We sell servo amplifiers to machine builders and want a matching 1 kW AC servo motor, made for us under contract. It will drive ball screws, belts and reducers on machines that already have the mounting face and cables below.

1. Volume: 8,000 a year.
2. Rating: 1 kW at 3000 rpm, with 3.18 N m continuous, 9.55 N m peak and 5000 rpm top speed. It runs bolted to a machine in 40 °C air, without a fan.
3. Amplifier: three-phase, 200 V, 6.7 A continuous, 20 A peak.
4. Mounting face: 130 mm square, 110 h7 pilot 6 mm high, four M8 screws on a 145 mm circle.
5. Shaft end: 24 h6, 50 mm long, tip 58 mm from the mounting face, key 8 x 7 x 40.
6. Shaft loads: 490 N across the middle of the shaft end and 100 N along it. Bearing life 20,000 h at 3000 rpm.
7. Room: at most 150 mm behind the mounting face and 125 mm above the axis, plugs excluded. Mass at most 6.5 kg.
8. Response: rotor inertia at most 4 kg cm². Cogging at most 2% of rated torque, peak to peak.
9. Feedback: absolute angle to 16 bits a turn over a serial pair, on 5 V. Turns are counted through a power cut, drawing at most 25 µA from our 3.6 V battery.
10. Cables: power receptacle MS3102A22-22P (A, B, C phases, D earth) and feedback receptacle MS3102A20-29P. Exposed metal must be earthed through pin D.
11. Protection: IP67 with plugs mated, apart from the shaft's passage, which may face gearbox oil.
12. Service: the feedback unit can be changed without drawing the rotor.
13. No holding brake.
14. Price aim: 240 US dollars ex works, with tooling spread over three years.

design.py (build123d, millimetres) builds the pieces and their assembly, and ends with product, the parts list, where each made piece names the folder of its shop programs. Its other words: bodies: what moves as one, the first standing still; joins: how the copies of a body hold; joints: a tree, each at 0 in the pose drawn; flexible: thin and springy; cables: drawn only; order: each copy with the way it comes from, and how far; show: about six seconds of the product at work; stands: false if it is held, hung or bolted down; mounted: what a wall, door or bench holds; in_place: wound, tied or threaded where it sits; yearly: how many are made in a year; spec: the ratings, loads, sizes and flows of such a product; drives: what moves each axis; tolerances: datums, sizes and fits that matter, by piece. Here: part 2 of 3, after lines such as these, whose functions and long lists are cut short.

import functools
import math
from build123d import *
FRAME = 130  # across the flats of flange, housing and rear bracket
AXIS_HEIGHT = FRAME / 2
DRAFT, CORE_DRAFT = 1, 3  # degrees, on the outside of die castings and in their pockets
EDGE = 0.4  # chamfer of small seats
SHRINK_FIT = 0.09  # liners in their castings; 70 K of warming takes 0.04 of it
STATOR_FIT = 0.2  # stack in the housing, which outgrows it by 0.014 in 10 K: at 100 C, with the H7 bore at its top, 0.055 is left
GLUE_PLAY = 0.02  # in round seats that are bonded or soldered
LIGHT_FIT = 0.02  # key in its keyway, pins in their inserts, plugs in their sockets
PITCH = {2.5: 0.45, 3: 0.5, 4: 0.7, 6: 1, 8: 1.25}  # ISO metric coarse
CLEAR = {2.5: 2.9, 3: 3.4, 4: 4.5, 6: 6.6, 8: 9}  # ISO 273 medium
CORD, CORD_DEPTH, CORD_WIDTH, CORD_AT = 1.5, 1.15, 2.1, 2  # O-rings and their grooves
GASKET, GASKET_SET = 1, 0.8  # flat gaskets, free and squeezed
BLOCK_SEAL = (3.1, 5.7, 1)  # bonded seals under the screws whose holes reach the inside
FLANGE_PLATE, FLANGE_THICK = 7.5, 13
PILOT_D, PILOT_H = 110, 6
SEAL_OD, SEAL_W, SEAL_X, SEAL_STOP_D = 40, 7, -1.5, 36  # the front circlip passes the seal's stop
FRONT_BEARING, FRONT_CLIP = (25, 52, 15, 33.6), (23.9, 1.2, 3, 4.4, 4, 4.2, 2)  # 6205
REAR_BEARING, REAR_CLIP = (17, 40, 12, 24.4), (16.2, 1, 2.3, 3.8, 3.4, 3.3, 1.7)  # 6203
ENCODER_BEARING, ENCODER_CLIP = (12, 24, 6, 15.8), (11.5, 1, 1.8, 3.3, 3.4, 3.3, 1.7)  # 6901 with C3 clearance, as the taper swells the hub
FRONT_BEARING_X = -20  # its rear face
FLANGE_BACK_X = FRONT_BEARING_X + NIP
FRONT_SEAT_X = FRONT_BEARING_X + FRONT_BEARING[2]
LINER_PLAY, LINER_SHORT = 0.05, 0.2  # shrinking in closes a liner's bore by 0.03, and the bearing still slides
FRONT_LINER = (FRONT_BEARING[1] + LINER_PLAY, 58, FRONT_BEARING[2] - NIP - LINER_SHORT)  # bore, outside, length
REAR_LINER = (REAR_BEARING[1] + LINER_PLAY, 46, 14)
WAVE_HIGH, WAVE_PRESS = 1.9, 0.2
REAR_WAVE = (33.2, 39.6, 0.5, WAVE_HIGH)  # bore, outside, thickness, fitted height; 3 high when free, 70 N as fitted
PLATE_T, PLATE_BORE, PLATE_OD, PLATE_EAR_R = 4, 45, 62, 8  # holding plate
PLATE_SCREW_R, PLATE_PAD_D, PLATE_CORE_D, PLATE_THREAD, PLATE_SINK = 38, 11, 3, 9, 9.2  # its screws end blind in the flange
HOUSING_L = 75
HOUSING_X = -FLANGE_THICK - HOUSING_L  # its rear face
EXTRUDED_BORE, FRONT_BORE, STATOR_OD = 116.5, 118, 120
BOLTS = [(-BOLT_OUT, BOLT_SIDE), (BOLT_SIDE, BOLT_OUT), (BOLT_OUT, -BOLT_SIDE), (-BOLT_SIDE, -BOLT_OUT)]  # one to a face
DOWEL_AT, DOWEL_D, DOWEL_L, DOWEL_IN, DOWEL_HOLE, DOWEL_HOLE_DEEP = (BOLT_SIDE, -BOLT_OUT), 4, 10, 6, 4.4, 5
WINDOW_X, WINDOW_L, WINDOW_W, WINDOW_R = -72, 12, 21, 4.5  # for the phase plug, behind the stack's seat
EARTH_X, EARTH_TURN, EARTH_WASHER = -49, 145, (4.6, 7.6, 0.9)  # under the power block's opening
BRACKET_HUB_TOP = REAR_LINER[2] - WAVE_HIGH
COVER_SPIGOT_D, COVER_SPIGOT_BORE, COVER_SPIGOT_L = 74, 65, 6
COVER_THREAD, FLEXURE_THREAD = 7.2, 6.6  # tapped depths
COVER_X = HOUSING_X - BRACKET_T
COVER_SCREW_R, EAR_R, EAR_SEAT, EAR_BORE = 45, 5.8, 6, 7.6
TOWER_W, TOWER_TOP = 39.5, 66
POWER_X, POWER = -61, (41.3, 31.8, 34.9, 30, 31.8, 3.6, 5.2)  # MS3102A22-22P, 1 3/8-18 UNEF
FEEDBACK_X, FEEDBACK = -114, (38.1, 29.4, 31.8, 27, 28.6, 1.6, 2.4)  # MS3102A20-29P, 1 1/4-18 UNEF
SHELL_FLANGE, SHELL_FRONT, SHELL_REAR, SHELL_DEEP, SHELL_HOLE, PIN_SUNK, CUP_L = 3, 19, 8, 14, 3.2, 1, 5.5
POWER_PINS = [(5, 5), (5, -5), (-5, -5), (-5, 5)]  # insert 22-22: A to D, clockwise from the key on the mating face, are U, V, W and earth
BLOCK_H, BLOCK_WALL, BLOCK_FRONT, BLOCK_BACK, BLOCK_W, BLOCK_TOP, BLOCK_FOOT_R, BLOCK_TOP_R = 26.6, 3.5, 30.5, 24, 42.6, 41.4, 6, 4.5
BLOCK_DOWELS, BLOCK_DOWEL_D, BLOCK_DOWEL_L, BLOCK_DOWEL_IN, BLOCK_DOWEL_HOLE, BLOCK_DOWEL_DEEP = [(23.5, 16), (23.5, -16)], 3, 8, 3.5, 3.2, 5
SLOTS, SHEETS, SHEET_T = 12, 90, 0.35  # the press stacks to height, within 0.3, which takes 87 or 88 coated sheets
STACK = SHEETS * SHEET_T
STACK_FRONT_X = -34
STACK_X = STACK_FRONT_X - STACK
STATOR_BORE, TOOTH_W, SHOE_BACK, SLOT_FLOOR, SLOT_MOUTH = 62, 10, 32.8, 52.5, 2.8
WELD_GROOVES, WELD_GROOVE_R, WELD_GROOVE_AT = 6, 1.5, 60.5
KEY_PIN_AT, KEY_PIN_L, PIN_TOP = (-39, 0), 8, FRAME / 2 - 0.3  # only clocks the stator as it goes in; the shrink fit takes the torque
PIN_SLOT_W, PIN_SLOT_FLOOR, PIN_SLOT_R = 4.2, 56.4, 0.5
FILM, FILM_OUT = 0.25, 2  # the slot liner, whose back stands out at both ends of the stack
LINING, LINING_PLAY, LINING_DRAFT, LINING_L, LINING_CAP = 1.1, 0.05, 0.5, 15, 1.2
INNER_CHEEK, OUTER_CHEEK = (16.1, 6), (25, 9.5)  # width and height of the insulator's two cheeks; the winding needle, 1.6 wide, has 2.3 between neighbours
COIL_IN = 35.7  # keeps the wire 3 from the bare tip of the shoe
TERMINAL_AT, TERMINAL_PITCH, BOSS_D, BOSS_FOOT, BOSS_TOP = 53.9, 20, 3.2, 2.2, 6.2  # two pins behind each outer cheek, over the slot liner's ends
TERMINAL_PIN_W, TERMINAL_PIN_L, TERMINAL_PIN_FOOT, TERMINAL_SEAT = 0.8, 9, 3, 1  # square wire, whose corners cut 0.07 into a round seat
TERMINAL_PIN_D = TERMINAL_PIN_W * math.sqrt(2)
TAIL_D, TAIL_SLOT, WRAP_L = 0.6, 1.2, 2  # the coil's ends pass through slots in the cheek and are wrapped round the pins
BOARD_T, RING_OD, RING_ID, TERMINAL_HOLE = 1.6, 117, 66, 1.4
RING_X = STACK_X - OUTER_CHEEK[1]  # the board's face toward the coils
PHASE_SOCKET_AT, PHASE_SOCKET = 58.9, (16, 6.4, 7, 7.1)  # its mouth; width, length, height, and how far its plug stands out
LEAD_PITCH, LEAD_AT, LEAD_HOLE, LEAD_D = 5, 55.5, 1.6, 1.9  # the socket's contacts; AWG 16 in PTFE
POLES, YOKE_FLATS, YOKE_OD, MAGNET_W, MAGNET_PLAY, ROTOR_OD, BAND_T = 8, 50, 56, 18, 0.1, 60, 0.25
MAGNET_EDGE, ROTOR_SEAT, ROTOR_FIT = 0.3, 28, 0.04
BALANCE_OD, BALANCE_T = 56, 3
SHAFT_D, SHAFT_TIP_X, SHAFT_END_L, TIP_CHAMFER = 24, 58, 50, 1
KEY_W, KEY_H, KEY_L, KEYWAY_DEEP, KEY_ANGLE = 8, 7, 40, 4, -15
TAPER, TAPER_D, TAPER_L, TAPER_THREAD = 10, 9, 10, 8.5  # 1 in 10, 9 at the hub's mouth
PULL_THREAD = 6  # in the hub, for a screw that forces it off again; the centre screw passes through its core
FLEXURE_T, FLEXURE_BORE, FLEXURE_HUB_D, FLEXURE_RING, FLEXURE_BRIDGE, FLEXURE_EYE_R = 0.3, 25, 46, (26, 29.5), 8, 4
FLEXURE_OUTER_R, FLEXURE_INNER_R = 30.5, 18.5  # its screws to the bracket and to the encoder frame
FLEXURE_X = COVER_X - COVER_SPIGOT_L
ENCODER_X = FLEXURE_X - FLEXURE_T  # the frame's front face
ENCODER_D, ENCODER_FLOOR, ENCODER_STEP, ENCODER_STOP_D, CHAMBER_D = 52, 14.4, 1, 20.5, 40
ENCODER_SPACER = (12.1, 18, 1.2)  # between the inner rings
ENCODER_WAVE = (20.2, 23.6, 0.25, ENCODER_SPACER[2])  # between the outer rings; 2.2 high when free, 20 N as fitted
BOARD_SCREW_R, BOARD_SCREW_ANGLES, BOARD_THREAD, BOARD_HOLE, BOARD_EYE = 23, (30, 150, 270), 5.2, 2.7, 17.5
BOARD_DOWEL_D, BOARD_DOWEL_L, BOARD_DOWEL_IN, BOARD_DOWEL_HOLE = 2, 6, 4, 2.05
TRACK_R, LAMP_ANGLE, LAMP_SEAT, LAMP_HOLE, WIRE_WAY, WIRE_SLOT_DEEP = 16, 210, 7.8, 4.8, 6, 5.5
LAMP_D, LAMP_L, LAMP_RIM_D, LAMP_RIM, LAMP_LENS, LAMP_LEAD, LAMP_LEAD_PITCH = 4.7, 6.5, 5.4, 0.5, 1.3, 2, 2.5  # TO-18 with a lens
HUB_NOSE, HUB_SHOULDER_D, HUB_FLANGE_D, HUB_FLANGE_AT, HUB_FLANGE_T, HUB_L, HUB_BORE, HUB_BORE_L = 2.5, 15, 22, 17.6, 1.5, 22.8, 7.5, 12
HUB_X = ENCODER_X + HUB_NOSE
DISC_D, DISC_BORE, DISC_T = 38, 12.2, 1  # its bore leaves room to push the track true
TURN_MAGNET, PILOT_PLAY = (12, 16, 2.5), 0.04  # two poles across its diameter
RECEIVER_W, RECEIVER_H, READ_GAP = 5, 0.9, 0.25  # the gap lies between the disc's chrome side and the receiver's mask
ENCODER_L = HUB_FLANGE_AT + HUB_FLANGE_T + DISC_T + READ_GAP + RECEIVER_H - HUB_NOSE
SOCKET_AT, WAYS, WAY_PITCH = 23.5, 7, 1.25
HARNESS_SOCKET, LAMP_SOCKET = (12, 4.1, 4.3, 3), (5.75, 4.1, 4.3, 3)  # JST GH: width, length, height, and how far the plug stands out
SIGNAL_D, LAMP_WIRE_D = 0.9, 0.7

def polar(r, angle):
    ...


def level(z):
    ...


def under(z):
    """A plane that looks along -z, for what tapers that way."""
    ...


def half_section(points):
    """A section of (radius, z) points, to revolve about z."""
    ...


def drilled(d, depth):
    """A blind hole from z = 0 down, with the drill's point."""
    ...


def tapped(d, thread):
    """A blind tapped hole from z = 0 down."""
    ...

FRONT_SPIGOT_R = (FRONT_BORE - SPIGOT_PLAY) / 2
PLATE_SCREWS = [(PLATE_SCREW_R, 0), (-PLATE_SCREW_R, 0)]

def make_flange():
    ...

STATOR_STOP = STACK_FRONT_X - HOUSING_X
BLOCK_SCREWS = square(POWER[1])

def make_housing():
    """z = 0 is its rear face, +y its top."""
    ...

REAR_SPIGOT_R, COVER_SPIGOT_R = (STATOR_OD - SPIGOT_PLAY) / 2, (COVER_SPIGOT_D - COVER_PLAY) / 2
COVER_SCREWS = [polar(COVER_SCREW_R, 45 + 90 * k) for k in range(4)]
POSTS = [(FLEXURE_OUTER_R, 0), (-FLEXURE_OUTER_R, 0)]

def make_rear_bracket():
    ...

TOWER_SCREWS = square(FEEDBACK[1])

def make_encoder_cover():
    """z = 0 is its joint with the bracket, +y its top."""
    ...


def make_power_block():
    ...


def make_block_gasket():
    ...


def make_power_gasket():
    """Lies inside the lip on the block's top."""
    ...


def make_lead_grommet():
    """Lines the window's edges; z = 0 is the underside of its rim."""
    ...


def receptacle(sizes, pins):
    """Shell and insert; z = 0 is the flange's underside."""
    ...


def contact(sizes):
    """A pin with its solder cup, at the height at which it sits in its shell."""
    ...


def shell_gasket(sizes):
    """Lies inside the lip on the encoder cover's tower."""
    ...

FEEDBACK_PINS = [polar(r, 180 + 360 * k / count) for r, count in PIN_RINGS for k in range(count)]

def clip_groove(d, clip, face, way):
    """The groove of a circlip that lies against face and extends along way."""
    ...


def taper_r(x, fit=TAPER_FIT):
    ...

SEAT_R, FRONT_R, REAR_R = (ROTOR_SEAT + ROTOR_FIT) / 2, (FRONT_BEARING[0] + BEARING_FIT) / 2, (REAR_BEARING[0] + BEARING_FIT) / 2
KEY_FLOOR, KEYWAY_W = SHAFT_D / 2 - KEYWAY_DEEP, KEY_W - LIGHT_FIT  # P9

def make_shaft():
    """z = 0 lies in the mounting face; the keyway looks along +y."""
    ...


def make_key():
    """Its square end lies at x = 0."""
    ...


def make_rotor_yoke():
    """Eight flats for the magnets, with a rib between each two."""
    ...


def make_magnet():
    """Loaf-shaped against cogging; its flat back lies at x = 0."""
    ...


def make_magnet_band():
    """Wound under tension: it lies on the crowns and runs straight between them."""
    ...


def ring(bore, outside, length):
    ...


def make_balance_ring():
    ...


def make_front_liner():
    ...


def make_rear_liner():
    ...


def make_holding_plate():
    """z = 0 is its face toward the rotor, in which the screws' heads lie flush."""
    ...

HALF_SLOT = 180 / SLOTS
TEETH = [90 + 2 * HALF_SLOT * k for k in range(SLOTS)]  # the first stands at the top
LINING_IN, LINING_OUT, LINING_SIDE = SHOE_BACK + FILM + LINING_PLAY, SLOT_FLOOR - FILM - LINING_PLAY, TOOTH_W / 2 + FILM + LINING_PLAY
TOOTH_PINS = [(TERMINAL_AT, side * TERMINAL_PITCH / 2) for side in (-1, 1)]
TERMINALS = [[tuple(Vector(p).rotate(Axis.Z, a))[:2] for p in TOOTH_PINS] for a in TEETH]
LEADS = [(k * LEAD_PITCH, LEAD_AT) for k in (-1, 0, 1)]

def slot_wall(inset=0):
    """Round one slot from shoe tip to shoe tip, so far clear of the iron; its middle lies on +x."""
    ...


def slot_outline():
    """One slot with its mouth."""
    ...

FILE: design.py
def lamination_outline():
    """The rim, with the grooves in which the stack is welded and the slot for the key pin."""
    with BuildSketch() as outline:
        Circle((STATOR_OD + STATOR_FIT) / 2)
        with PolarLocations(WELD_GROOVE_AT, WELD_GROOVES):
            Circle(WELD_GROOVE_R, mode=Mode.SUBTRACT)
        with Locations((0, PIN_SLOT_FLOOR)):
            RectangleRounded(PIN_SLOT_W, PIN_SLOT_W + 1, PIN_SLOT_R, align=(Align.CENTER, Align.MIN), mode=Mode.SUBTRACT)
    return outline.sketch


def make_stator_lamination():
    rim = lamination_outline()
    with BuildPart() as lamination:
        with BuildSketch():
            add(rim)
            Circle(STATOR_BORE / 2, mode=Mode.SUBTRACT)
            with PolarLocations(0, SLOTS, HALF_SLOT):
                Polygon(*slot_outline(), align=None, mode=Mode.SUBTRACT)
        extrude(amount=SHEET_T)
    return lamination.part


def make_slot_liner():
    """Covers all the iron of one slot in one piece; the insulators' legs lie over it."""
    outer, inner = slot_wall(), slot_wall(FILM)
    with BuildPart() as film:
        with BuildSketch():
            Polygon(*outer, *inner[::-1], align=None)
        extrude(amount=STACK, dir=(0, 0, 1))
        with BuildSketch(level(-FILM_OUT)):
            Polygon(*outer[2:-2], *inner[2:-2][::-1], align=None)
        extrude(amount=STACK + 2 * FILM_OUT, dir=(0, 0, 1))
    return film.part


def terminal_bosses():
    """Seen along the motor's axis: each reaches from the middle of the outer cheek round its pin."""
    with BuildSketch() as bosses:
        with Locations(*TOOTH_PINS):
            Circle(BOSS_D / 2)
            Rectangle(TERMINAL_AT - LINING_OUT + LINING / 2, BOSS_D, align=(Align.MAX, Align.CENTER))
    return bosses.sketch


def make_tooth_insulator():
    """Half of a tooth's bobbin. z = 0 lies on the end of the stack, x runs outward from the motor's axis along the tooth."""
    middle, length = (LINING_IN + LINING_OUT) / 2, LINING_OUT - LINING_IN
    cheeks = ((COIL_IN - LINING / 2, *INNER_CHEEK), (LINING_OUT - LINING / 2, *OUTER_CHEEK))
    bosses = level(BOSS_FOOT) * terminal_bosses()
    with BuildPart() as insulator:
        with BuildSketch(Plane.YZ.offset(LINING_IN)) as cap:
            Rectangle(2 * (LINING_SIDE + LINING), LINING_CAP, align=(Align.CENTER, Align.MIN))
            fillet(cap.vertices().group_by(Axis.Y)[-1], 1)
        extrude(amount=length - LINING / 2)
        for x, width, height in cheeks:
            with BuildSketch():
                with Locations((x, 0)):
                    Rectangle(LINING, width)
            extrude(amount=height, taper=LINING_DRAFT)
        with BuildSketch(under(0)):
            with Locations((middle, 0)):
                Rectangle(length, 2 * (LINING_SIDE + LINING))
            for x, width, height in cheeks:
                with Locations((x, 0)):
                    Rectangle(LINING, width)
            Rectangle(STATOR_OD, 2 * LINING_SIDE, mode=Mode.SUBTRACT)
        extrude(amount=LINING_L, taper=LINING_DRAFT)
        extrude(bosses, amount=BOSS_TOP - BOSS_FOOT, taper=LINING_DRAFT)
        with BuildSketch(level(BOSS_TOP)):
            with Locations(*TOOTH_PINS):
                Circle(TERMINAL_SEAT / 2)
        extrude(amount=TERMINAL_PIN_FOOT - BOSS_TOP, mode=Mode.SUBTRACT)
        with BuildSketch(level(BOSS_TOP)):
            with Locations(*[(cheeks[1][0], y) for x, y in TOOTH_PINS]):
                Rectangle(2 * LINING, TAIL_SLOT)
        extrude(amount=OUTER_CHEEK[1] - BOSS_TOP, taper=-2 * DRAFT, mode=Mode.SUBTRACT)
    return insulator.part


def make_terminal_pin():
    with BuildPart() as pin:
        Box(TERMINAL_PIN_W, TERMINAL_PIN_W, TERMINAL_PIN_L, align=(Align.CENTER, Align.CENTER, Align.MIN))
        chamfer(pin.edges().filter_by(Plane.XY), TERMINAL_PIN_W / 4)
    return pin.part


def make_coil():
    """z = 0 is the middle of the stack."""
    # 156 turns of 0.53 wire, drawn as one body with its two ends
    wide, long = 2 * (LINING_SIDE + LINING), STACK + 2 * LINING_CAP
    cheek, wrap = LINING_OUT - LINING, -STACK / 2 - BOSS_TOP
    rise, over = cheek - 2 * TAIL_D, wrap - WRAP_L / 2
    with BuildPart() as coil:
        for x, width in ((COIL_IN, INNER_CHEEK[0]), (cheek, OUTER_CHEEK[0])):
            build = (width - wide) / 2
            with BuildSketch(Plane.YZ.offset(x)):
                RectangleRounded(width, long + 2 * build, build + 1)
        loft(ruled=True)
        with BuildSketch(Plane.YZ):
            RectangleRounded(wide, long, 1)
        extrude(amount=STATOR_OD, mode=Mode.SUBTRACT)
        for x, y in TOOTH_PINS:
            with BuildLine(mode=Mode.PRIVATE) as tail:
                FilletPolyline((rise, y, -long / 2 - 1), (rise, y, over), (x, y, over), radius=TAIL_D)
            with BuildSketch(level(-long / 2 - 1)):
                with Locations((rise, y)):
                    Circle(TAIL_D / 2)
            sweep(path=tail.line)
        for r, mode in ((TERMINAL_PIN_D / 2 + TAIL_D, Mode.ADD), ((TERMINAL_PIN_D + GLUE_PLAY) / 2, Mode.SUBTRACT)):
            with BuildSketch(level(wrap)):
                with Locations(*TOOTH_PINS):
                    Circle(r)
            extrude(amount=-WRAP_L, mode=mode)
    return coil.part


def make_connection_board():
    """Joins four coils side by side to a phase, and the phases in star. It lies on the outer cheeks, and the terminal pins locate it."""
    with BuildPart() as board:
        with BuildSketch():
            Circle(RING_OD / 2)
            Circle(RING_ID / 2, mode=Mode.SUBTRACT)
            with Locations(*[p for pair in TERMINALS for p in pair]):
                Circle(TERMINAL_HOLE / 2, mode=Mode.SUBTRACT)
            with Locations(*LEADS):
                Circle(LEAD_HOLE / 2, mode=Mode.SUBTRACT)
        extrude(amount=BOARD_T)
    return board.part


# ---- Encoder

ENCODER_BORE_L, ENCODER_SEAT_R = 2 * ENCODER_BEARING[2] + ENCODER_SPACER[2], (ENCODER_BEARING[1] + GLUE_PLAY) / 2
FRAME_SCREWS = [(0, FLEXURE_INNER_R), (0, -FLEXURE_INNER_R)]
BOARD_SCREWS = [polar(BOARD_SCREW_R, a) for a in BOARD_SCREW_ANGLES]
BOARD_DOWELS = [(BOARD_SCREW_R, 0), (-BOARD_SCREW_R, 0)]
LAMP_AT, LAMP_SOCKET_AT = polar(TRACK_R, LAMP_ANGLE), polar(SOCKET_AT, LAMP_ANGLE)
FRAME_OUTSIDE = [(FLEXURE_HUB_D / 2, 0), (FLEXURE_HUB_D / 2, -ENCODER_STEP), (ENCODER_D / 2 - EDGE, -ENCODER_STEP), (ENCODER_D / 2, -ENCODER_STEP - EDGE), (ENCODER_D / 2, -ENCODER_L)]
FRAME_BORE = [(ENCODER_SEAT_R + EDGE, 0), (ENCODER_SEAT_R, -EDGE), (ENCODER_SEAT_R, -ENCODER_BORE_L), (ENCODER_STOP_D / 2, -ENCODER_BORE_L), (ENCODER_STOP_D / 2, -ENCODER_FLOOR)]
FRAME_CHAMBER = [(CHAMBER_D / 2 + EDGE, -ENCODER_L), (CHAMBER_D / 2, EDGE - ENCODER_L), (CHAMBER_D / 2, -ENCODER_FLOOR), (ENCODER_STOP_D / 2, -ENCODER_FLOOR)]
HUB_R, HUB_SHOULDER, DISC_SEAT = ENCODER_BEARING[0] / 2, -HUB_NOSE - ENCODER_BORE_L, -HUB_FLANGE_AT - HUB_FLANGE_T
HUB_FRONT = [(HUB_R - EDGE, 0), (HUB_R, -EDGE), (HUB_R, HUB_SHOULDER), (HUB_SHOULDER_D / 2, HUB_SHOULDER), (HUB_SHOULDER_D / 2, -HUB_FLANGE_AT), (HUB_FLANGE_D / 2, -HUB_FLANGE_AT), (HUB_FLANGE_D / 2, DISC_SEAT)]
HUB_REAR = [(HUB_R - PILOT_PLAY / 2 - EDGE, -HUB_L), (HUB_R - PILOT_PLAY / 2, EDGE - HUB_L), (HUB_R - PILOT_PLAY / 2, DISC_SEAT), (HUB_FLANGE_D / 2, DISC_SEAT)]
HUB_TAPER = [(TAPER_D / 2 + 0.3, 0), (taper_r(HUB_X - 0.3, 0), -0.3), (taper_r(HUB_X - HUB_BORE_L, 0), -HUB_BORE_L), (HUB_BORE / 2, -HUB_BORE_L)]
HUB_GROOVE = clip_groove(ENCODER_BEARING[0], ENCODER_CLIP, -HUB_NOSE, 1)


def lamp_lead(r, side, pitch=LAMP_LEAD_PITCH):
    """Where one of the lamp's two wires stands at radius r."""
    return tuple(Vector(r, side * pitch / 2).rotate(Axis.Z, LAMP_ANGLE))[:2]


def behind(point):
    """A place of the encoder as it lies on the board, whose parts look to the rear."""
    return -point[0], point[1]


def make_encoder_frame():
    """Carries the encoder's bearings, lamp and board; z = 0 is its front face."""
    front_hole = tapped(3, FLEXURE_THREAD)
    rear_holes = (BOARD_SCREWS, tapped(2.5, BOARD_THREAD)), (BOARD_DOWELS, drilled(BOARD_DOWEL_D, BOARD_DOWEL_IN + 1))
    with BuildPart() as frame:
        revolve(half_section(FRAME_OUTSIDE + FRAME_CHAMBER[:-1] + FRAME_BORE[::-1]), Axis.Z)
        with Locations(LAMP_AT):
            CounterBoreHole(LAMP_HOLE / 2, WIRE_WAY / 2, LAMP_SEAT)
        with BuildSketch():
            with PolarLocations(ENCODER_D / 2, 1, LAMP_ANGLE):
                SlotCenterToCenter(ENCODER_D - 2 * TRACK_R, WIRE_WAY)
        extrude(amount=-WIRE_SLOT_DEEP, mode=Mode.SUBTRACT)
        with Locations(*FRAME_SCREWS):
            add(front_hole, mode=Mode.SUBTRACT)
        for places, hole in rear_holes:
            with Locations(*[Location((x, y, -ENCODER_L), (180, 0, 0)) for x, y in places]):
                add(hole, mode=Mode.SUBTRACT)
    return frame.part


def make_encoder_hub():
    """Sits on the shaft's taper and carries the code disc and the turn magnet; z = 0 is its mouth."""
    pilot_hole = drilled(HUB_BORE, HUB_BORE_L + 0.5)
    with BuildPart() as hub:
        revolve(half_section([(0, 0), *HUB_FRONT, *HUB_REAR[-2::-1], (0, -HUB_L)]), Axis.Z)
        revolve(half_section(HUB_GROOVE), Axis.Z, mode=Mode.SUBTRACT)
        add(pilot_hole, mode=Mode.SUBTRACT)
        revolve(half_section([(0, 0), *HUB_TAPER[:-1], (0, -HUB_BORE_L)]), Axis.Z, mode=Mode.SUBTRACT)
        Hole(PULL_THREAD / 2)
    return hub.part


def make_flexure():
    """A gimbal of spring strip: stiff against turning, soft along the shaft."""
    with BuildPart() as flexure:
        with BuildSketch() as flat:
            Circle(FLEXURE_RING[1])
            Circle(FLEXURE_RING[0], mode=Mode.SUBTRACT)
            Circle(FLEXURE_HUB_D / 2)
            Rectangle(FLEXURE_BRIDGE, sum(FLEXURE_RING))
            with Locations(*POSTS):
                Circle(FLEXURE_EYE_R)
            fillet([v for v in flat.vertices() if abs(v.Y) > 1], 1)
            Circle(FLEXURE_BORE / 2, mode=Mode.SUBTRACT)
            with Locations(*POSTS, *FRAME_SCREWS):
                Circle(CLEAR[3] / 2, mode=Mode.SUBTRACT)
        extrude(amount=FLEXURE_T)
    return flexure.part


def make_encoder_board():
    with BuildPart() as board:
        with BuildSketch():
            Circle(ENCODER_D / 2)
            Circle(BOARD_EYE / 2, mode=Mode.SUBTRACT)
            with Locations(*map(behind, BOARD_SCREWS)):
                Circle(BOARD_HOLE / 2, mode=Mode.SUBTRACT)
            with Locations(*BOARD_DOWELS):
                Circle(BOARD_DOWEL_HOLE / 2, mode=Mode.SUBTRACT)
        extrude(amount=BOARD_T)
    return board.part


def make_lamp():
    """A point source behind a lens, whose parallel beam covers the receiver's array."""
    with BuildPart() as lamp:
        revolve(half_section([(0, 0), (LAMP_RIM_D / 2, 0), (LAMP_RIM_D / 2, LAMP_RIM), (LAMP_D / 2, LAMP_RIM), (LAMP_D / 2, LAMP_L), (0, LAMP_L)]), Axis.Z)
        fillet(lamp.edges().sort_by(Axis.Z)[-1], LAMP_LENS)
        with GridLocations(0, LAMP_LEAD_PITCH, 1, 2):
            Box(0.5, 0.5, LAMP_LEAD, align=(Align.CENTER, Align.CENTER, Align.MAX))
    return lamp.part


def make_receiver():
    with BuildPart() as chip:
        Box(RECEIVER_W, RECEIVER_W, RECEIVER_H, align=(Align.CENTER, Align.CENTER, Align.MIN))
    return chip.part


def plug_section(sizes, tight=0):
    """Across a plug, with the rib that keys it."""
    width, length, height, out = sizes
    with BuildSketch(Plane.XZ) as section:
        with Locations((0, height / 2)):
            Rectangle(width - 2 + tight, height - 1.6)
            with Locations((0, 0.5)):
                Rectangle(width / 3, height - 1.6)
    return section.sketch


def board_socket(sizes, tails=()):
    """Its mouth lies at y = 0 and looks along +y; tails stand through the board."""
    width, length, height, out = sizes
    with BuildPart() as socket:
        Box(width, length, height, align=(Align.CENTER, Align.MAX, Align.MIN))
        extrude(plug_section(sizes), amount=length - 1, dir=(0, -1, 0), mode=Mode.SUBTRACT)
        for tail in tails:
            with Locations(tail):
                Cylinder(LEAD_HOLE / 2 - 0.15, BOARD_T + 1, align=(Align.CENTER, Align.CENTER, Align.MAX))
    return socket.part


def keyed_plug(sizes):
    width, length, height, out = sizes
    with BuildPart() as plug:
        extrude(plug_section(sizes, LIGHT_FIT), amount=length - 1, dir=(0, -1, 0))
        extrude(plug_section(sizes, LIGHT_FIT), amount=out, dir=(0, 1, 0))
        chamfer(plug.faces().sort_by(Axis.Y)[0].edges(), 0.2)
    return plug.part


# ---- Standard parts

SOCKET_HEADS = {4: (7, 4, 3), 6: (10, 6, 5)}  # ISO 4762: head, height, key
PAN_HEADS = {2.5: (5, 2.1), 3: (5.6, 2.4), 4: (8, 3.1)}  # ISO 7045: head, height
SUNK_HEAD, FLANGED_HEAD, SMALL_KEY = 8.96, (9.4, 0.8, 7, 2.2), 2.5  # M4 to ISO 10642; to ISO 7380-2 as flange, its thickness, dome, height
CENTRE_SCREW_L = 20


def shank(d, length):
    return [(0, -length), (0.4 * d, -length), (d / 2, 0.1 * d - length), (d / 2, 0)]


def cap_screw(d, length):
    head, height, key = SOCKET_HEADS[d]
    with BuildPart() as screw:
        revolve(half_section([*shank(d, length), (head / 2, 0), (head / 2, 0.9 * height), (0.45 * head, height), (0, height)]), Axis.Z)
        with BuildSketch(level(height)):
            RegularPolygon(key / 2, 6, major_radius=False)
        extrude(amount=-0.55 * height, mode=Mode.SUBTRACT)
    return screw.part


def pan_screw(d, length):
    head, height = PAN_HEADS[d]
    with BuildPart() as screw:
        revolve(half_section([*shank(d, length), (head / 2, 0), (head / 2, height), (0, height)]), Axis.Z)
        fillet(screw.edges().sort_by(Axis.Z)[-1], 0.55 * height)
        with BuildSketch(level(height)):
            Rectangle(d, d / 5)
            Rectangle(d / 5, d)
        extrude(amount=-0.6 * height, mode=Mode.SUBTRACT)
    return screw.part


def sunk_screw(d, length):
    with BuildPart() as screw:
        revolve(half_section([*shank(d, length)[:-1], (d / 2, (d - SUNK_HEAD) / 2), (SUNK_HEAD / 2, 0), (0, 0)]), Axis.Z)
        with BuildSketch():
            RegularPolygon(SMALL_KEY / 2, 6, major_radius=False)
        extrude(amount=-0.45 * d, mode=Mode.SUBTRACT)
    return screw.part


def flanged_screw(d, length):
    flange, rim, dome, height = FLANGED_HEAD
    with BuildPart() as screw:
        revolve(half_section([*shank(d, length), (flange / 2, 0), (flange / 2, rim), (dome / 2, rim), (dome / 2, height), (0, height)]), Axis.Z)
        fillet(screw.edges().sort_by(Axis.Z)[-1], 0.9 * (height - rim))
        with BuildSketch(level(height)):
            RegularPolygon(SMALL_KEY / 2, 6, major_radius=False)
        extrude(amount=-0.6 * height, mode=Mode.SUBTRACT)
    return screw.part


def dowel_pin(d, length):
    with BuildPart() as dowel:
        Cylinder(d / 2, length, align=(Align.CENTER, Align.CENTER, Align.MIN))
        chamfer(dowel.edges().filter_by(GeomType.CIRCLE), 0.1 * d)
    return dowel.part


def ball_row(sizes, play=0):
    """The room that the balls sweep."""
    bore, outside, width, rim = sizes
    with BuildSketch(Plane.XZ) as ball:
        with Locations(((bore + outside) / 4, width / 2)):
            Circle(0.16 * (outside - bore) + play)
    return ball.sketch


def inner_ring(sizes):
    bore, outside, width, rim = sizes
    with BuildPart() as part:
        revolve(half_section([(bore / 2, 0), (rim / 2, 0), (rim / 2, width), (bore / 2, width)]), Axis.Z)
        revolve(ball_row(sizes, 0.02), Axis.Z, mode=Mode.SUBTRACT)
    return part.part


def outer_ring(sizes):
    """With the two seals, which lie a little below its faces."""
    # The balls and their cage are drawn as one ring that belongs to it
    bore, outside, width, rim = sizes
    r, seal, gap, sunk = outside / 2, 0.42 * outside, rim / 2 + 0.3, 0.2
    with BuildPart() as part:
        revolve(half_section([(gap, sunk), (seal, sunk), (seal, 0), (r - 0.3, 0), (r, 0.3), (r, width - 0.3), (r - 0.3, width), (seal, width), (seal, width - sunk), (gap, width - sunk)]), Axis.Z)
        revolve(ball_row(sizes), Axis.Z)
    return part.part


def circlip(sizes):
    groove, thickness, back, lug, wide, gap, eye = sizes
    inner, across = groove / 2, (gap + wide) / 2
    with BuildPart() as clip:
        with BuildSketch() as flat:
            with Locations((0, 0.2 * back)):
                Circle(inner + 0.8 * back)
            with Locations((-across, -0.6 * inner), (across, -0.6 * inner)):
                Rectangle(wide, inner + lug, align=(Align.CENTER, Align.MAX))
            Circle(inner + lug, mode=Mode.INTERSECT)
            Circle(inner, mode=Mode.SUBTRACT)
            Rectangle(gap, inner + 2 * lug, align=(Align.CENTER, Align.MAX), mode=Mode.SUBTRACT)
            fillet(flat.vertices(), 0.15 * back)
            down = math.sqrt((inner + lug - eye) ** 2 - across**2)
            with Locations((-across, -down), (across, -down)):
                Circle(eye / 2, mode=Mode.SUBTRACT)
        extrude(amount=thickness)
    return clip.part


def wave_washer(sizes, press=WAVE_PRESS):
    """Its crests are drawn a little into the bearing that they press on."""
    bore, outside, thick, high = sizes
    wave, turns = (high + press - thick) / 2, range(0, 360, 10)
    rims = [Edge.make_spline([(*polar(d / 2, a), wave + wave * math.cos(math.radians(3 * a))) for a in turns], periodic=True) for d in (bore, outside)]
    with BuildPart() as washer:
        extrude(Face.make_surface_from_curves(*rims), amount=thick, dir=(0, 0, 1))
    return washer.part


def make_shaft_seal():
    """z = 0 is its closed face. Its open side looks out of the motor, toward the oil; grease lies between its lips."""
    # Its lips and its rubber case are drawn as they lie when fitted
    r, room = FRONT_R, SEAL_OD / 2 - FRONT_R
    case = [(0.93, 0), (1, 0.1), (1, 0.9), (0.93, 1), (0.76, 1), (0.72, 0.95), (0.72, 0.28)]
    lips = [(0.3, 0.28), (0.25, 0.42), (0.3, 0.56), (0.41, 0.62), (0.41, 0.72), (0.36, 0.8), (0.36, 0.88), (0.3, 0.95), (0.23, 0.95), (0, 0.72), (0.205, 0.28), (0.21, 0.18), (0, 0.1), (0, 0.04), (0.22, 0)]
    with BuildPart() as seal:
        revolve(half_section([(r + a * room, b * SEAL_W) for a, b in case] + [(r + a * SEAL_W, b * SEAL_W) for a, b in lips]), Axis.Z)
    return seal.part


def o_ring(seat):
    """For a spigot of that size; it is 3 smaller in the bore, and stretches into its groove."""
    with BuildPart() as part:
        Torus((seat - CORD) / 2, CORD / 2)
    return part.part


TERMINAL_T, TERMINAL_L, TERMINAL_BARREL = 0.75, 11, 3.3


def make_earth_washer():
    """A split lock washer, pressed flat."""
    with BuildPart() as washer:
        add(ring(*EARTH_WASHER))
        with Locations(Location((EARTH_WASHER[1] / 2, 0, EARTH_WASHER[2] / 2), (30, 0, 0))):
            Box(EARTH_WASHER[1] / 2, 0.3, 4 * EARTH_WASHER[2], mode=Mode.SUBTRACT)
    return washer.part


def make_earth_terminal():
    """The wire leaves along +x."""
    with BuildPart() as terminal:
        with BuildSketch():
            Circle(4)
            Rectangle(TERMINAL_L - 4, 0.85 * TERMINAL_BARREL, align=(Align.MIN, Align.CENTER))
            Circle(4.3 / 2, mode=Mode.SUBTRACT)
        extrude(amount=TERMINAL_T)
        with BuildSketch(Plane.YZ.offset(TERMINAL_L)):
            with Locations((0, TERMINAL_BARREL / 2)):
                Circle(TERMINAL_BARREL / 2)
                Circle(TERMINAL_BARREL / 2 - TERMINAL_T, mode=Mode.SUBTRACT)
        extrude(amount=-4.8)
    return terminal.part


# ---- Places

def at(x, across=(0, 0), turn=0):
    """On the motor's axis, or across from it, with the piece's z toward the shaft's tip."""
    return Plane((x, across[0], AXIS_HEIGHT + across[1]), (0, 1, 0), (1, 0, 0)).location * Rot(0, 0, turn)


def back_at(x, across=(0, 0), turn=0):
    """The same with the piece's z toward the rear."""
    return at(x, across, turn) * Rot(0, 180, 0)


def upright(x, height, across=(0, 0), turn=0):
    """Over the axis, with the piece's z up."""
    return Location((x + across[0], across[1], AXIS_HEIGHT + height), (0, 0, turn))


SQUEEZE = (GASKET - GASKET_SET) / 2
BLOCK_Z = FRAME / 2
POWER_Z, FEEDBACK_Z = BLOCK_Z + BLOCK_H, TOWER_TOP
BOARD_X = ENCODER_X - ENCODER_L  # the encoder board's face toward the disc
ENCODER_BEARINGS_X = (ENCODER_X - ENCODER_BORE_L, ENCODER_X - ENCODER_BEARING[2])
ON_HARNESS_SOCKET, ON_LAMP_SOCKET = back_at(BOARD_X - BOARD_T, (0, SOCKET_AT)), back_at(BOARD_X - BOARD_T, LAMP_SOCKET_AT, LAMP_ANGLE - 90)
ON_PHASE_SOCKET = at(RING_X, (0, PHASE_SOCKET_AT))
CORD_MID = CORD_AT + CORD_WIDTH / 2

ON_SHAFT = at(0, turn=KEY_ANGLE)
POLE_ANGLES = [KEY_ANGLE + 360 * k / POLES for k in range(POLES)]

if __name__ == "__main__":
    lamination, insulator, coil, magnet, balance_ring = make_stator_lamination(), make_tooth_insulator(), make_coil(), make_magnet(), make_balance_ring()
    encoder_inner, encoder_outer, power_pin, feedback_pin, dowel = inner_ring(ENCODER_BEARING), outer_ring(ENCODER_BEARING), contact(POWER), contact(FEEDBACK), dowel_pin(DOWEL_D, DOWEL_L)
    through_bolt, plate_screw, cover_screw = cap_screw(6, 90), sunk_screw(4, 12), cap_screw(4, 12)
    block_screw, receptacle_screw, flexure_screw, board_screw = pan_screw(3, 35), pan_screw(3, 8), pan_screw(3, 6), pan_screw(2.5, 6)
    block_dowel, board_dowel, terminal_pin = dowel_pin(BLOCK_DOWEL_D, BLOCK_DOWEL_L), dowel_pin(BOARD_DOWEL_D, BOARD_DOWEL_L), make_terminal_pin()
    slot_liner, block_seal = make_slot_liner(), ring(*BLOCK_SEAL)
    assembly = Compound(children=[
        at(HOUSING_X) * make_housing(),  # Housing-1
        at(0) * make_flange(),  # Flange-1
        at(HOUSING_X) * make_rear_bracket(),  # Rear bracket-1
        at(COVER_X) * make_encoder_cover(),  # Encoder cover-1

        at(FLANGE_BACK_X + LINER_SHORT) * make_front_liner(),  # Front liner-1
        at(HOUSING_X - WAVE_HIGH) * make_rear_liner(),  # Rear liner-1
        at(FRONT_BEARING_X - PLATE_T) * make_holding_plate(),  # Holding plate-1
        *[back_at(FRONT_BEARING_X - PLATE_T + (PLATE_SINK - SUNK_HEAD) / 2, p) * plate_screw for p in PLATE_SCREWS],  # Plate screw
        *[back_at(COVER_X, p) * through_bolt for p in BOLTS],  # Through bolt
        *[back_at(COVER_X - EAR_SEAT, p) * cover_screw for p in COVER_SCREWS],  # Cover screw
        at(-FLANGE_THICK - DOWEL_IN, DOWEL_AT) * dowel,  # Dowel-1
        back_at(HOUSING_X + DOWEL_IN, DOWEL_AT) * dowel,  # Dowel-2
        *[upright(POWER_X, FRAME / 2 - BLOCK_DOWEL_IN, p) * block_dowel for p in BLOCK_DOWELS],  # Block dowel
        upright(0, PIN_TOP - KEY_PIN_L, KEY_PIN_AT) * dowel_pin(DOWEL_D, KEY_PIN_L),  # Key pin-1
        at(-FLANGE_THICK - CORD_MID) * o_ring(FRONT_BORE),  # Front O-ring-1
        at(HOUSING_X + CORD_MID) * o_ring(STATOR_OD),  # Rear O-ring-1
        at(COVER_X - CORD_MID) * o_ring(COVER_SPIGOT_D),  # Cover O-ring-1
        at(SEAL_X) * make_shaft_seal(),  # Shaft seal-1
        *[at(STACK_X + k * SHEET_T) * lamination for k in range(SHEETS)],  # Stator lamination
        *[at(STACK_X, turn=a + HALF_SLOT) * slot_liner for a in TEETH],  # Slot liner
        *[at(STACK_FRONT_X, turn=a) * insulator for a in TEETH],  # Tooth insulator
        *[at(STACK_X, turn=a) * Rot(180, 0, 0) * insulator for a in TEETH],  # Tooth insulator
        *[at(STACK_X + STACK / 2, turn=a) * coil for a in TEETH],  # Coil
        *[back_at(STACK_X - TERMINAL_PIN_FOOT, p, a) * terminal_pin for a, pair in zip(TEETH, TERMINALS) for p in pair],  # Terminal pin
        at(RING_X - BOARD_T) * make_connection_board(),  # Connection board-1
        ON_PHASE_SOCKET * board_socket(PHASE_SOCKET, [(x, y - PHASE_SOCKET_AT) for x, y in LEADS]),  # Phase socket-1
        ON_PHASE_SOCKET * keyed_plug(PHASE_SOCKET),  # Phase plug-1
        ON_SHAFT * make_shaft(),  # Shaft-1
        ON_SHAFT * Plane((0, KEY_FLOOR, SHAFT_TIP_X), (0, 0, 1), (0, 1, 0)).location * make_key(),  # Key-1
        at(STACK_X, turn=KEY_ANGLE) * make_rotor_yoke(),  # Rotor yoke-1
        *[at(STACK_X, polar(YOKE_FLATS / 2, a), a) * magnet for a in POLE_ANGLES],  # Magnet
        at(STACK_X, turn=KEY_ANGLE) * make_magnet_band(),  # Magnet band-1
        *[at(x) * balance_ring for x in (STACK_FRONT_X, STACK_X - BALANCE_T)],  # Balance ring
        at(FRONT_BEARING_X) * inner_ring(FRONT_BEARING),  # Front bearing inner ring-1
        at(FRONT_BEARING_X) * outer_ring(FRONT_BEARING),  # Front bearing outer ring-1
        at(FRONT_SEAT_X) * circlip(FRONT_CLIP),  # Front circlip-1
        at(HOUSING_X) * inner_ring(REAR_BEARING),  # Rear bearing inner ring-1
        at(HOUSING_X) * outer_ring(REAR_BEARING),  # Rear bearing outer ring-1
        back_at(HOUSING_X) * circlip(REAR_CLIP),  # Rear circlip-1
        at(HOUSING_X - WAVE_HIGH) * wave_washer(REAR_WAVE),  # Wave washer-1
        at(ENCODER_X) * make_flexure(),  # Flexure-1
        at(ENCODER_X) * make_encoder_frame(),  # Encoder frame-1
        at(HUB_X) * make_encoder_hub(),  # Encoder hub-1
        *[at(x) * encoder_inner for x in ENCODER_BEARINGS_X],  # Encoder bearing inner ring
        *[at(x) * encoder_outer for x in ENCODER_BEARINGS_X],  # Encoder bearing outer ring
        back_at(ENCODER_BEARINGS_X[1]) * ring(*ENCODER_SPACER),  # Encoder spacer-1
        at(ENCODER_BEARINGS_X[1] - ENCODER_SPACER[2]) * wave_washer(ENCODER_WAVE, WAVE_PRESS / 2),  # Encoder wave washer-1
        at(ENCODER_X) * circlip(ENCODER_CLIP),  # Encoder circlip-1
        back_at(HUB_X + DISC_SEAT) * ring(DISC_BORE, DISC_D, DISC_T),  # Code disc-1
        back_at(HUB_X + DISC_SEAT - DISC_T) * ring(*TURN_MAGNET),  # Turn magnet-1
        back_at(HUB_X - HUB_L) * flanged_screw(4, CENTRE_SCREW_L),  # Centre screw-1
        back_at(ENCODER_X - LAMP_SEAT + LAMP_RIM, LAMP_AT, LAMP_ANGLE) * make_lamp(),  # Encoder lamp-1
        back_at(BOARD_X) * make_encoder_board(),  # Encoder board-1
        at(BOARD_X, LAMP_AT, LAMP_ANGLE) * make_receiver(),  # Receiver-1
        ON_HARNESS_SOCKET * board_socket(HARNESS_SOCKET),  # Harness socket-1
        ON_HARNESS_SOCKET * keyed_plug(HARNESS_SOCKET),  # Harness plug-1
        ON_LAMP_SOCKET * board_socket(LAMP_SOCKET),  # Lamp socket-1
        ON_LAMP_SOCKET * keyed_plug(LAMP_SOCKET),  # Lamp plug-1
        *[back_at(BOARD_X + BOARD_DOWEL_IN, p) * board_dowel for p in BOARD_DOWELS],  # Board dowel
        *[back_at(BOARD_X - BOARD_T, p) * board_screw for p in BOARD_SCREWS],  # Board screw
        *[at(FLEXURE_X, p) * flexure_screw for p in FRAME_SCREWS],  # Flexure screw
        *[back_at(ENCODER_X, p) * flexure_screw for p in POSTS],  # Flexure screw
        upright(WINDOW_X, FRAME / 2) * make_lead_grommet(),  # Lead grommet-1
        upright(EARTH_X, FRAME / 2, turn=EARTH_TURN) * make_earth_terminal(),  # Earth terminal-1
        upright(EARTH_X, FRAME / 2 + TERMINAL_T) * make_earth_washer(),  # Earth washer-1
        upright(EARTH_X, FRAME / 2 + TERMINAL_T + EARTH_WASHER[2]) * pan_screw(4, 6),  # Earth screw-1
        upright(POWER_X, FRAME / 2 - SQUEEZE) * make_block_gasket(),  # Block gasket-1
        upright(POWER_X, BLOCK_Z) * make_power_block(),  # Power block-1
        upright(POWER_X, POWER_Z - GASKET_SET - SQUEEZE) * make_power_gasket(),  # Power gasket-1
        upright(POWER_X, POWER_Z) * receptacle(POWER, POWER_PINS),  # Power receptacle-1
        *[upright(POWER_X, POWER_Z, p) * power_pin for p in POWER_PINS],  # Power pin
        *[upright(POWER_X, POWER_Z + SHELL_FLANGE, p) * block_seal for p in BLOCK_SCREWS],  # Block screw seal
        *[upright(POWER_X, POWER_Z + SHELL_FLANGE + BLOCK_SEAL[2], p) * block_screw for p in BLOCK_SCREWS],  # Block screw
        upright(FEEDBACK_X, FEEDBACK_Z - GASKET_SET - SQUEEZE) * shell_gasket(FEEDBACK),  # Feedback gasket-1
        upright(FEEDBACK_X, FEEDBACK_Z) * receptacle(FEEDBACK, FEEDBACK_PINS),  # Feedback receptacle-1
        *[upright(FEEDBACK_X, FEEDBACK_Z, p) * feedback_pin for p in FEEDBACK_PINS],  # Feedback pin
        *[upright(FEEDBACK_X, FEEDBACK_Z + SHELL_FLANGE, p) * receptacle_screw for p in TOWER_SCREWS],  # Receptacle screw
    ])


# ---- The product

FRONT, REAR, UP, DOWN = [1, 0, 0], [-1, 0, 0], [0, 0, 1], [0, 0, -1]
RATED_NM, PEAK_NM, TOP_RPM = 3.18, 9.55, 5000
POWER_RECEPTACLE = "receptacle MS3102A22-22P, 4 pins, 500 V, 46 A, shell in conductive black zinc-nickel"
FEEDBACK_RECEPTACLE = "receptacle MS3102A20-29P, 17 pins, 500 V, 13 A, shell in conductive black zinc-nickel"
POWER_CUP_Z = POWER_Z - SHELL_REAR - CUP_L
LEAD_BEND, EARTH_LOOP_R, LOOP_RADII, HARNESS_R, HARNESS_PITCH, LAMP_BEND = 6, 6.2, (13.6, 15.6), 6, 5, 2.5
LOOP_Z, LOOP_OVER = POWER_CUP_Z - LEAD_BEND, 4  # the leads' slack lies at this height in the block, and one lead passes over the others


def copies(name, count, first=1):
    return [f"{name}-{k}" for k in range(first, first + count)]


def put(names, way, travel):
    return {"put": [names] if isinstance(names, str) else names, "from": way, "travel": travel}


def bearing(name, k=1):
    return [f"{name} bearing inner ring-{k}", f"{name} bearing outer ring-{k}"]


def wire(d, colour, *points):
    """Points are (x, y, height over the axis, direction)."""
    return {"d": d, "finish": f"{colour} plastic", "through": [["frame", [x, y, AXIS_HEIGHT + z], list(way)] for x, y, z, way in points]}


def round_the_block(r, angle, z, hand=1, centre=(0, 0)):
    """A point of a lead that runs round the power receptacle's axis."""
    x, y = polar(r, angle)
    return POWER_X + centre[0] + x, centre[1] + y, z, (*polar(1, angle + 90 * hand), 0)


def up_to_cup(pin, heading):
    x, y = polar(LEAD_BEND, heading)
    return (POWER_X + pin[0] - x, pin[1] - y, LOOP_Z, (*polar(1, heading), 0)), (POWER_X + pin[0], pin[1], POWER_CUP_Z, UP)


def phase_lead(way, pin, colour, heading, r, z, angles, last_heading):
    """From the phase plug round a loop of slack in the block, which lets the receptacle lie aside, and up to a solder cup."""
    x, (u, v), hand = RING_X + PHASE_SOCKET[2] / 2, polar(LEAD_BEND, heading), 1 if angles.step > 0 else -1
    return wire(LEAD_D, colour, (x, way[0], PHASE_SOCKET_AT + PHASE_SOCKET[3], UP), (x + u, way[0] + v, LOOP_Z, (*polar(1, heading), 0)),
                *[round_the_block(r, a, z, hand) for a in angles], *up_to_cup(pin, last_heading))


def earth_lead(pin, last_heading):
    """Two turns of slack inside the phase leads' loops, so that a pull on the receptacle comes on a phase lead first."""
    low, first, last = FRAME / 2 + TERMINAL_BARREL / 2, EARTH_TURN - 90, last_heading - 90
    sweep, rise = 2 * 360 + last - first, LOOP_Z - low
    foot = Vector(EARTH_X - POWER_X, 0) + Vector(polar(TERMINAL_L, EARTH_TURN)) - Vector(polar(EARTH_LOOP_R, first))
    head = Vector(pin) - Vector(polar(LEAD_BEND, last_heading)) - Vector(polar(EARTH_LOOP_R, last))
    turns = [round_the_block(EARTH_LOOP_R, first + sweep * k / 6, low + rise * k / 6, centre=tuple(foot + (head - foot) * k / 6)) for k in range(6)]
    return wire(LEAD_D, "green", *turns, *up_to_cup(pin, last_heading))


def signal_wire(way, pin, colour):
    """From the plug through one and a half turns of slack in the tower, so that the receptacle lifts clear and a finger reaches the plug."""
    r, first, last = HARNESS_R + way * (SIGNAL_D + 0.1), SOCKET_AT + HARNESS_SOCKET[3], FEEDBACK_Z - SHELL_REAR - CUP_L
    turns = [(FEEDBACK_X + polar(r, a)[0], polar(r, a)[1], (first + last) / 2 + (k - 3) * HARNESS_PITCH / 4, (*polar(1, a + 90), HARNESS_PITCH / (2 * math.pi * r)))
             for k, a in enumerate(range(270, 900, 90))]
    return wire(SIGNAL_D, colour, (BOARD_X - BOARD_T - HARNESS_SOCKET[2] / 2, (way - WAYS // 2) * WAY_PITCH, first, UP), *turns, (FEEDBACK_X + pin[0], pin[1], last, UP))


def lamp_wire(side, colour):
    """From the lamp out through the slot in the encoder frame, along its outside, and into the lamp plug."""
    lead_x, plug_x, plug_r = ENCODER_X - LAMP_SEAT + LAMP_RIM + LAMP_LEAD, BOARD_X - BOARD_T - LAMP_SOCKET[2] / 2, SOCKET_AT + LAMP_SOCKET[3]
    outward, inward = (0, *polar(1, LAMP_ANGLE)), (0, *polar(-1, LAMP_ANGLE))
    return wire(LAMP_WIRE_D, colour, (lead_x, *lamp_lead(TRACK_R, side), FRONT), *[(lead_x + LAMP_BEND, *lamp_lead(r, side), outward) for r in (TRACK_R + LAMP_BEND, plug_r)],
                *[(x, *lamp_lead(plug_r + LAMP_BEND, side, WAY_PITCH), REAR) for x in (lead_x, plug_x + LAMP_BEND)], (plug_x, *lamp_lead(plug_r, side, WAY_PITCH), inward))


LAMINATIONS, INSULATORS, COILS, MAGNETS = copies("Stator lamination", SHEETS), copies("Tooth insulator", 2 * SLOTS), copies("Coil", SLOTS), copies("Magnet", POLES)
SLOT_LINERS, TERMINAL_PINS = copies("Slot liner", SLOTS), copies("Terminal pin", 2 * SLOTS)
INNER_RINGS = ["Front bearing inner ring-1", "Rear bearing inner ring-1"]
LAMINATION_LIMITS = [-0.05, 0.06]  # on the punched rim, so that the smallest stack stays tight in a hot housing


def limits(*fits):
    """Round faces as (diameter, z, limits of size), in the piece."""
    return {"features": [{"at": [0, -d / 2, z], "size": size} for d, z, size in fits]}


product = {
    "name": "AC servo motor, 1 kW, 130 mm flange",
    "yearly": 8000,
    "pieces": {
        "Housing": {"folder": "housing", "material": "aluminium 6063-T6", "finish": "black paint"},
        "Flange": {"folder": "flange", "material": "aluminium A380", "finish": "black paint"},
        "Rear bracket": {"folder": "rear_bracket", "material": "aluminium A380", "finish": "black paint"},
        "Encoder cover": {"folder": "encoder_cover", "material": "aluminium A380", "finish": "black paint"},
        "Power block": {"folder": "power_block", "material": "aluminium A380", "finish": "black paint"},
        "Block gasket": {"folder": "block_gasket", "material": "rubber NBR", "finish": "black rubber"},
        "Power gasket": {"folder": "power_gasket", "material": "rubber NBR", "finish": "black rubber"},
        "Lead grommet": {"folder": "lead_grommet", "material": "rubber NBR", "finish": "black rubber"},
        "Front liner": {"folder": "front_liner", "material": "steel C45", "finish": "bright steel"},
        "Rear liner": {"folder": "rear_liner", "material": "steel C45", "finish": "bright steel"},
        "Holding plate": {"folder": "holding_plate", "material": "steel DC01", "finish": "zinc steel"},
        "Stator lamination": {"folder": "stator_lamination", "material": "electrical steel M270-35A", "finish": "steel"},
        "Tooth insulator": {"folder": "tooth_insulator", "material": "PBT-GF30 V0", "finish": "white plastic"},
        "Connection board": {"folder": "connection_board", "material": "FR4", "finish": "green plastic"},
        "Shaft": {"folder": "shaft", "material": "steel C45", "finish": "bright steel"},
        "Rotor yoke": {"folder": "rotor_yoke", "material": "sintered steel", "finish": "steel"},
        "Balance ring": {"folder": "balance_ring", "material": "brass C260", "finish": "brass"},
        "Encoder frame": {"folder": "encoder_frame", "material": "aluminium 6061-T6", "finish": "aluminium"},
        "Encoder hub": {"folder": "encoder_hub", "material": "stainless steel 303", "finish": "stainless steel"},
        "Flexure": {"folder": "flexure", "material": "stainless spring steel 301", "finish": "stainless steel"},
        "Encoder board": {"folder": "encoder_board", "material": "FR4", "finish": "green plastic"},
        "Coil": {"bought": "solderable enamelled copper winding wire 0.53, grade 2, class F, 156 turns, 1.7 A", "material": "copper", "finish": "copper", "grams": 32},
        "Slot liner": {"bought": "slot liner of aramid paper laminate NMN 0.25, class F, cut and creased", "material": "aramid", "finish": "ivory plastic", "grams": 0.6, "flexible": True},
        "Terminal pin": {"bought": "square bobbin terminal pin 0.8 x 0.8 x 9, pointed, tinned", "material": "phosphor bronze", "finish": "tin", "grams": 0.05},
        "Phase socket": {"bought": "keyed board socket, side entry, 3 ways at 5, 320 V, 20 A", "material": "PA6-GF30 V0", "finish": "white plastic", "grams": 1.5},
        "Phase plug": {"bought": "keyed crimp plug, 3 ways at 5, 320 V, 20 A", "material": "PA6-GF30 V0", "finish": "white plastic", "grams": 1.6},
        "Magnet": {"bought": "NdFeB loaf magnet N42SH 18 x 5 x 31.5, crown R16, nickel plated", "material": "NdFeB", "finish": "nickel", "grams": 17.5},
        "Magnet band": {"bought": "aramid roving in epoxy, wound band", "material": "aramid", "finish": "yellow plastic", "grams": 2, "flexible": True},  # pliable as it is wound on, hard once cured
        "Front bearing inner ring": {"bought": "BEARING 6205"},
        "Front bearing outer ring": {"bought": "BEARING 6205"},
        "Rear bearing inner ring": {"bought": "BEARING 6203"},
        "Rear bearing outer ring": {"bought": "BEARING 6203"},
        "Encoder bearing inner ring": {"bought": "BEARING 6901"},
        "Encoder bearing outer ring": {"bought": "BEARING 6901"},
        "Front circlip": {"bought": "shaft circlip DIN 471 25 x 1.2, groove 23.9 x 1.3", "material": "spring steel", "finish": "blackened spring steel", "grams": 1.8, "flexible": True},
        "Rear circlip": {"bought": "shaft circlip DIN 471 17 x 1, groove 16.2 x 1.1", "material": "spring steel", "finish": "blackened spring steel", "grams": 0.8, "flexible": True},
        "Encoder circlip": {"bought": "shaft circlip DIN 471 12 x 1, groove 11.5 x 1.1", "material": "spring steel", "finish": "blackened spring steel", "grams": 0.5, "flexible": True},
        "Wave washer": {"bought": "wave spring washer for bearing 6203, 39.6 x 33.2 x 0.5, 3 high when free, 70 N at 1.9", "material": "spring steel", "finish": "bright steel", "grams": 1.4, "flexible": True},
        "Encoder wave washer": {"bought": "wave spring washer for bearing 6901, 23.6 x 20.2 x 0.25, 2.2 high when free, 20 N at 1.2", "material": "spring steel", "finish": "bright steel", "grams": 0.2, "flexible": True},
        "Encoder spacer": {"bought": "support washer DIN 988 S 12 x 18 x 1.2", "material": "spring steel", "finish": "bright steel", "grams": 1.3},
        "Shaft seal": {"bought": "rotary shaft seal 25 x 40 x 7, type AS, fkm", "material": "rubber FKM", "finish": "black rubber", "grams": 12},
        "Key": {"bought": "parallel key DIN6885 AB 8 x 7 x 40, steel C45", "material": "steel C45", "finish": "bright steel", "grams": 17},
        "Front O-ring": {"bought": "ORING 115x1.5"},
        "Rear O-ring": {"bought": "ORING 117x1.5"},
        "Cover O-ring": {"bought": "ORING 71x1.5"},
        "Code disc": {"bought": "chrome on glass code disc 38 x 12.2 x 1, 512 lines and a code track, 16 bit", "material": "glass", "finish": "clear", "grams": 2.6},
        "Turn magnet": {"bought": "bonded NdFeB ring magnet 16 x 12 x 2.5, magnetised across", "material": "NdFeB", "finish": "black plastic", "grams": 1.3},
        "Encoder lamp": {"bought": "infrared point-source LED with collimating lens, TO-18, parallel beam 4 wide, 850 nm, 1.4 V, 20 mA, 0.03 W", "material": "steel", "finish": "nickel", "grams": 0.3},
        "Receiver": {"bought": "photodiode array chip with mask, optical QFN 5 x 5, 3.3 V", "material": "epoxy", "finish": "black plastic", "grams": 0.1},
        "Harness socket": {"bought": "board socket JST SM07B-GHS-TB, 7 ways, 1 A", "material": "PA6", "finish": "white plastic", "grams": 0.3},
        "Harness plug": {"bought": "keyed plug JST GHR-07V-S, 7 ways, 1 A", "material": "PA6", "finish": "white plastic", "grams": 0.2},
        "Lamp socket": {"bought": "board socket JST SM02B-GHS-TB, 2 ways, 1 A", "material": "PA6", "finish": "white plastic", "grams": 0.15},
        "Lamp plug": {"bought": "keyed plug JST GHR-02V-S, 2 ways, 1 A", "material": "PA6", "finish": "white plastic", "grams": 0.1},
        "Power receptacle": {"bought": POWER_RECEPTACLE, "material": "aluminium", "finish": "blackened aluminium", "grams": 42},
        "Power pin": {"bought": POWER_RECEPTACLE, "material": "brass", "finish": "silver", "grams": 3},
        "Feedback receptacle": {"bought": FEEDBACK_RECEPTACLE, "material": "aluminium", "finish": "blackened aluminium", "grams": 34},
        "Feedback pin": {"bought": FEEDBACK_RECEPTACLE, "material": "brass", "finish": "silver", "grams": 0.6},
        "Feedback gasket": {"bought": "receptacle flange gasket, shell size 20, cut to 34.9 square, 1 thick", "material": "rubber NBR", "finish": "black rubber", "grams": 0.6},
        "Earth terminal": {"bought": "crimp ring terminal M4, bare, 1.5 mm2", "material": "copper, tinned", "finish": "tin", "grams": 0.6},
        "Through bolt": {"bought": "ISO4762 M6x90", "finish": "blackened steel"},
        "Plate screw": {"bought": "ISO10642 M4x12", "finish": "blackened steel"},
        "Cover screw": {"bought": "ISO4762 M4x12", "finish": "blackened steel"},
        "Centre screw": {"bought": "flanged button head screw to ISO 7380-2, M4 x 20, class 10.9", "material": "steel", "finish": "blackened steel", "grams": 2.4,  # its flange bears on 38 mm2 round the forcing thread
                         "threads": [{"male": True, "d": 4, "pitch": PITCH[4], "from": [0, 0, 0], "to": [0, 0, -CENTRE_SCREW_L]}]},
        "Block screw": {"bought": "ISO7045 M3x35", "finish": "blackened steel"},
        "Receptacle screw": {"bought": "ISO7045 M3x8", "finish": "blackened steel"},
        "Flexure screw": {"bought": "ISO7045 M3x6"},
        "Board screw": {"bought": "ISO7045 M2.5x6"},
        "Earth screw": {"bought": "ISO7045 M4x6"},
        "Dowel": {"bought": "ISO2338 4x10"},
        "Key pin": {"bought": "ISO2338 4x8"},
        "Block dowel": {"bought": "ISO2338 3x8"},
        "Board dowel": {"bought": "ISO2338 2x6"},
        "Block screw seal": {"bought": "bonded seal M3, 3.1 x 5.7 x 1, nitrile", "material": "steel", "finish": "blackened steel", "grams": 0.1},
        "Earth washer": {"bought": "spring lock washer M4, DIN 127 B, 4.1 x 7.6 x 0.9", "material": "spring steel", "finish": "zinc steel", "grams": 0.2},
    },
    "tolerances": {
        "Shaft": limits((SHAFT_D, SHAFT_TIP_X - SHAFT_END_L / 2, "h6"), (2 * FRONT_R, FRONT_BEARING_X + FRONT_BEARING[2] / 2, "js5"),
                        (2 * SEAT_R, STACK_X + STACK / 2, "js6"), (2 * REAR_R, HOUSING_X + REAR_BEARING[2] / 2, "js5")),
        "Rotor yoke": limits((ROTOR_SEAT, STACK / 2, "H7")),
        "Balance ring": limits((ROTOR_SEAT, BALANCE_T / 2, "H7")),
        "Stator lamination": limits((STATOR_OD + STATOR_FIT, SHEET_T / 2, LAMINATION_LIMITS)),
        "Housing": limits((STATOR_OD, STATOR_STOP / 2, "H7"), (FRONT_BORE, (STATOR_STOP + HOUSING_L) / 2, "H7")),
        "Flange": limits((PILOT_D, PILOT_H / 2, "h7"), (2 * FRONT_SPIGOT_R, -FLANGE_THICK - CORD_AT / 2, "js6"), (FRONT_LINER[1], FRONT_SEAT_X - FRONT_LINER[2] / 2, "H7")),
        "Rear bracket": limits((2 * REAR_SPIGOT_R, CORD_AT / 2, "js6"), (REAR_LINER[1], BRACKET_HUB_TOP / 2, "H7")),
        "Front liner": limits((FRONT_LINER[1] + SHRINK_FIT, FRONT_LINER[2] / 2, "js6")),
        "Rear liner": limits((REAR_LINER[1] + SHRINK_FIT, REAR_LINER[2] / 2, "js6")),
        "Encoder hub": limits((2 * HUB_R, HUB_SHOULDER / 2, "js6")),
    },
    "bodies": {
        "frame": ["Housing-1"],
        "rotor": ["Shaft-1", "Key-1", "Rotor yoke-1", *MAGNETS, "Magnet band-1", *copies("Balance ring", 2), *INNER_RINGS, "Front circlip-1", "Rear circlip-1",
                  "Encoder hub-1", *copies("Encoder bearing inner ring", 2), "Encoder spacer-1", "Encoder circlip-1", "Code disc-1", "Turn magnet-1", "Centre screw-1"],
    },
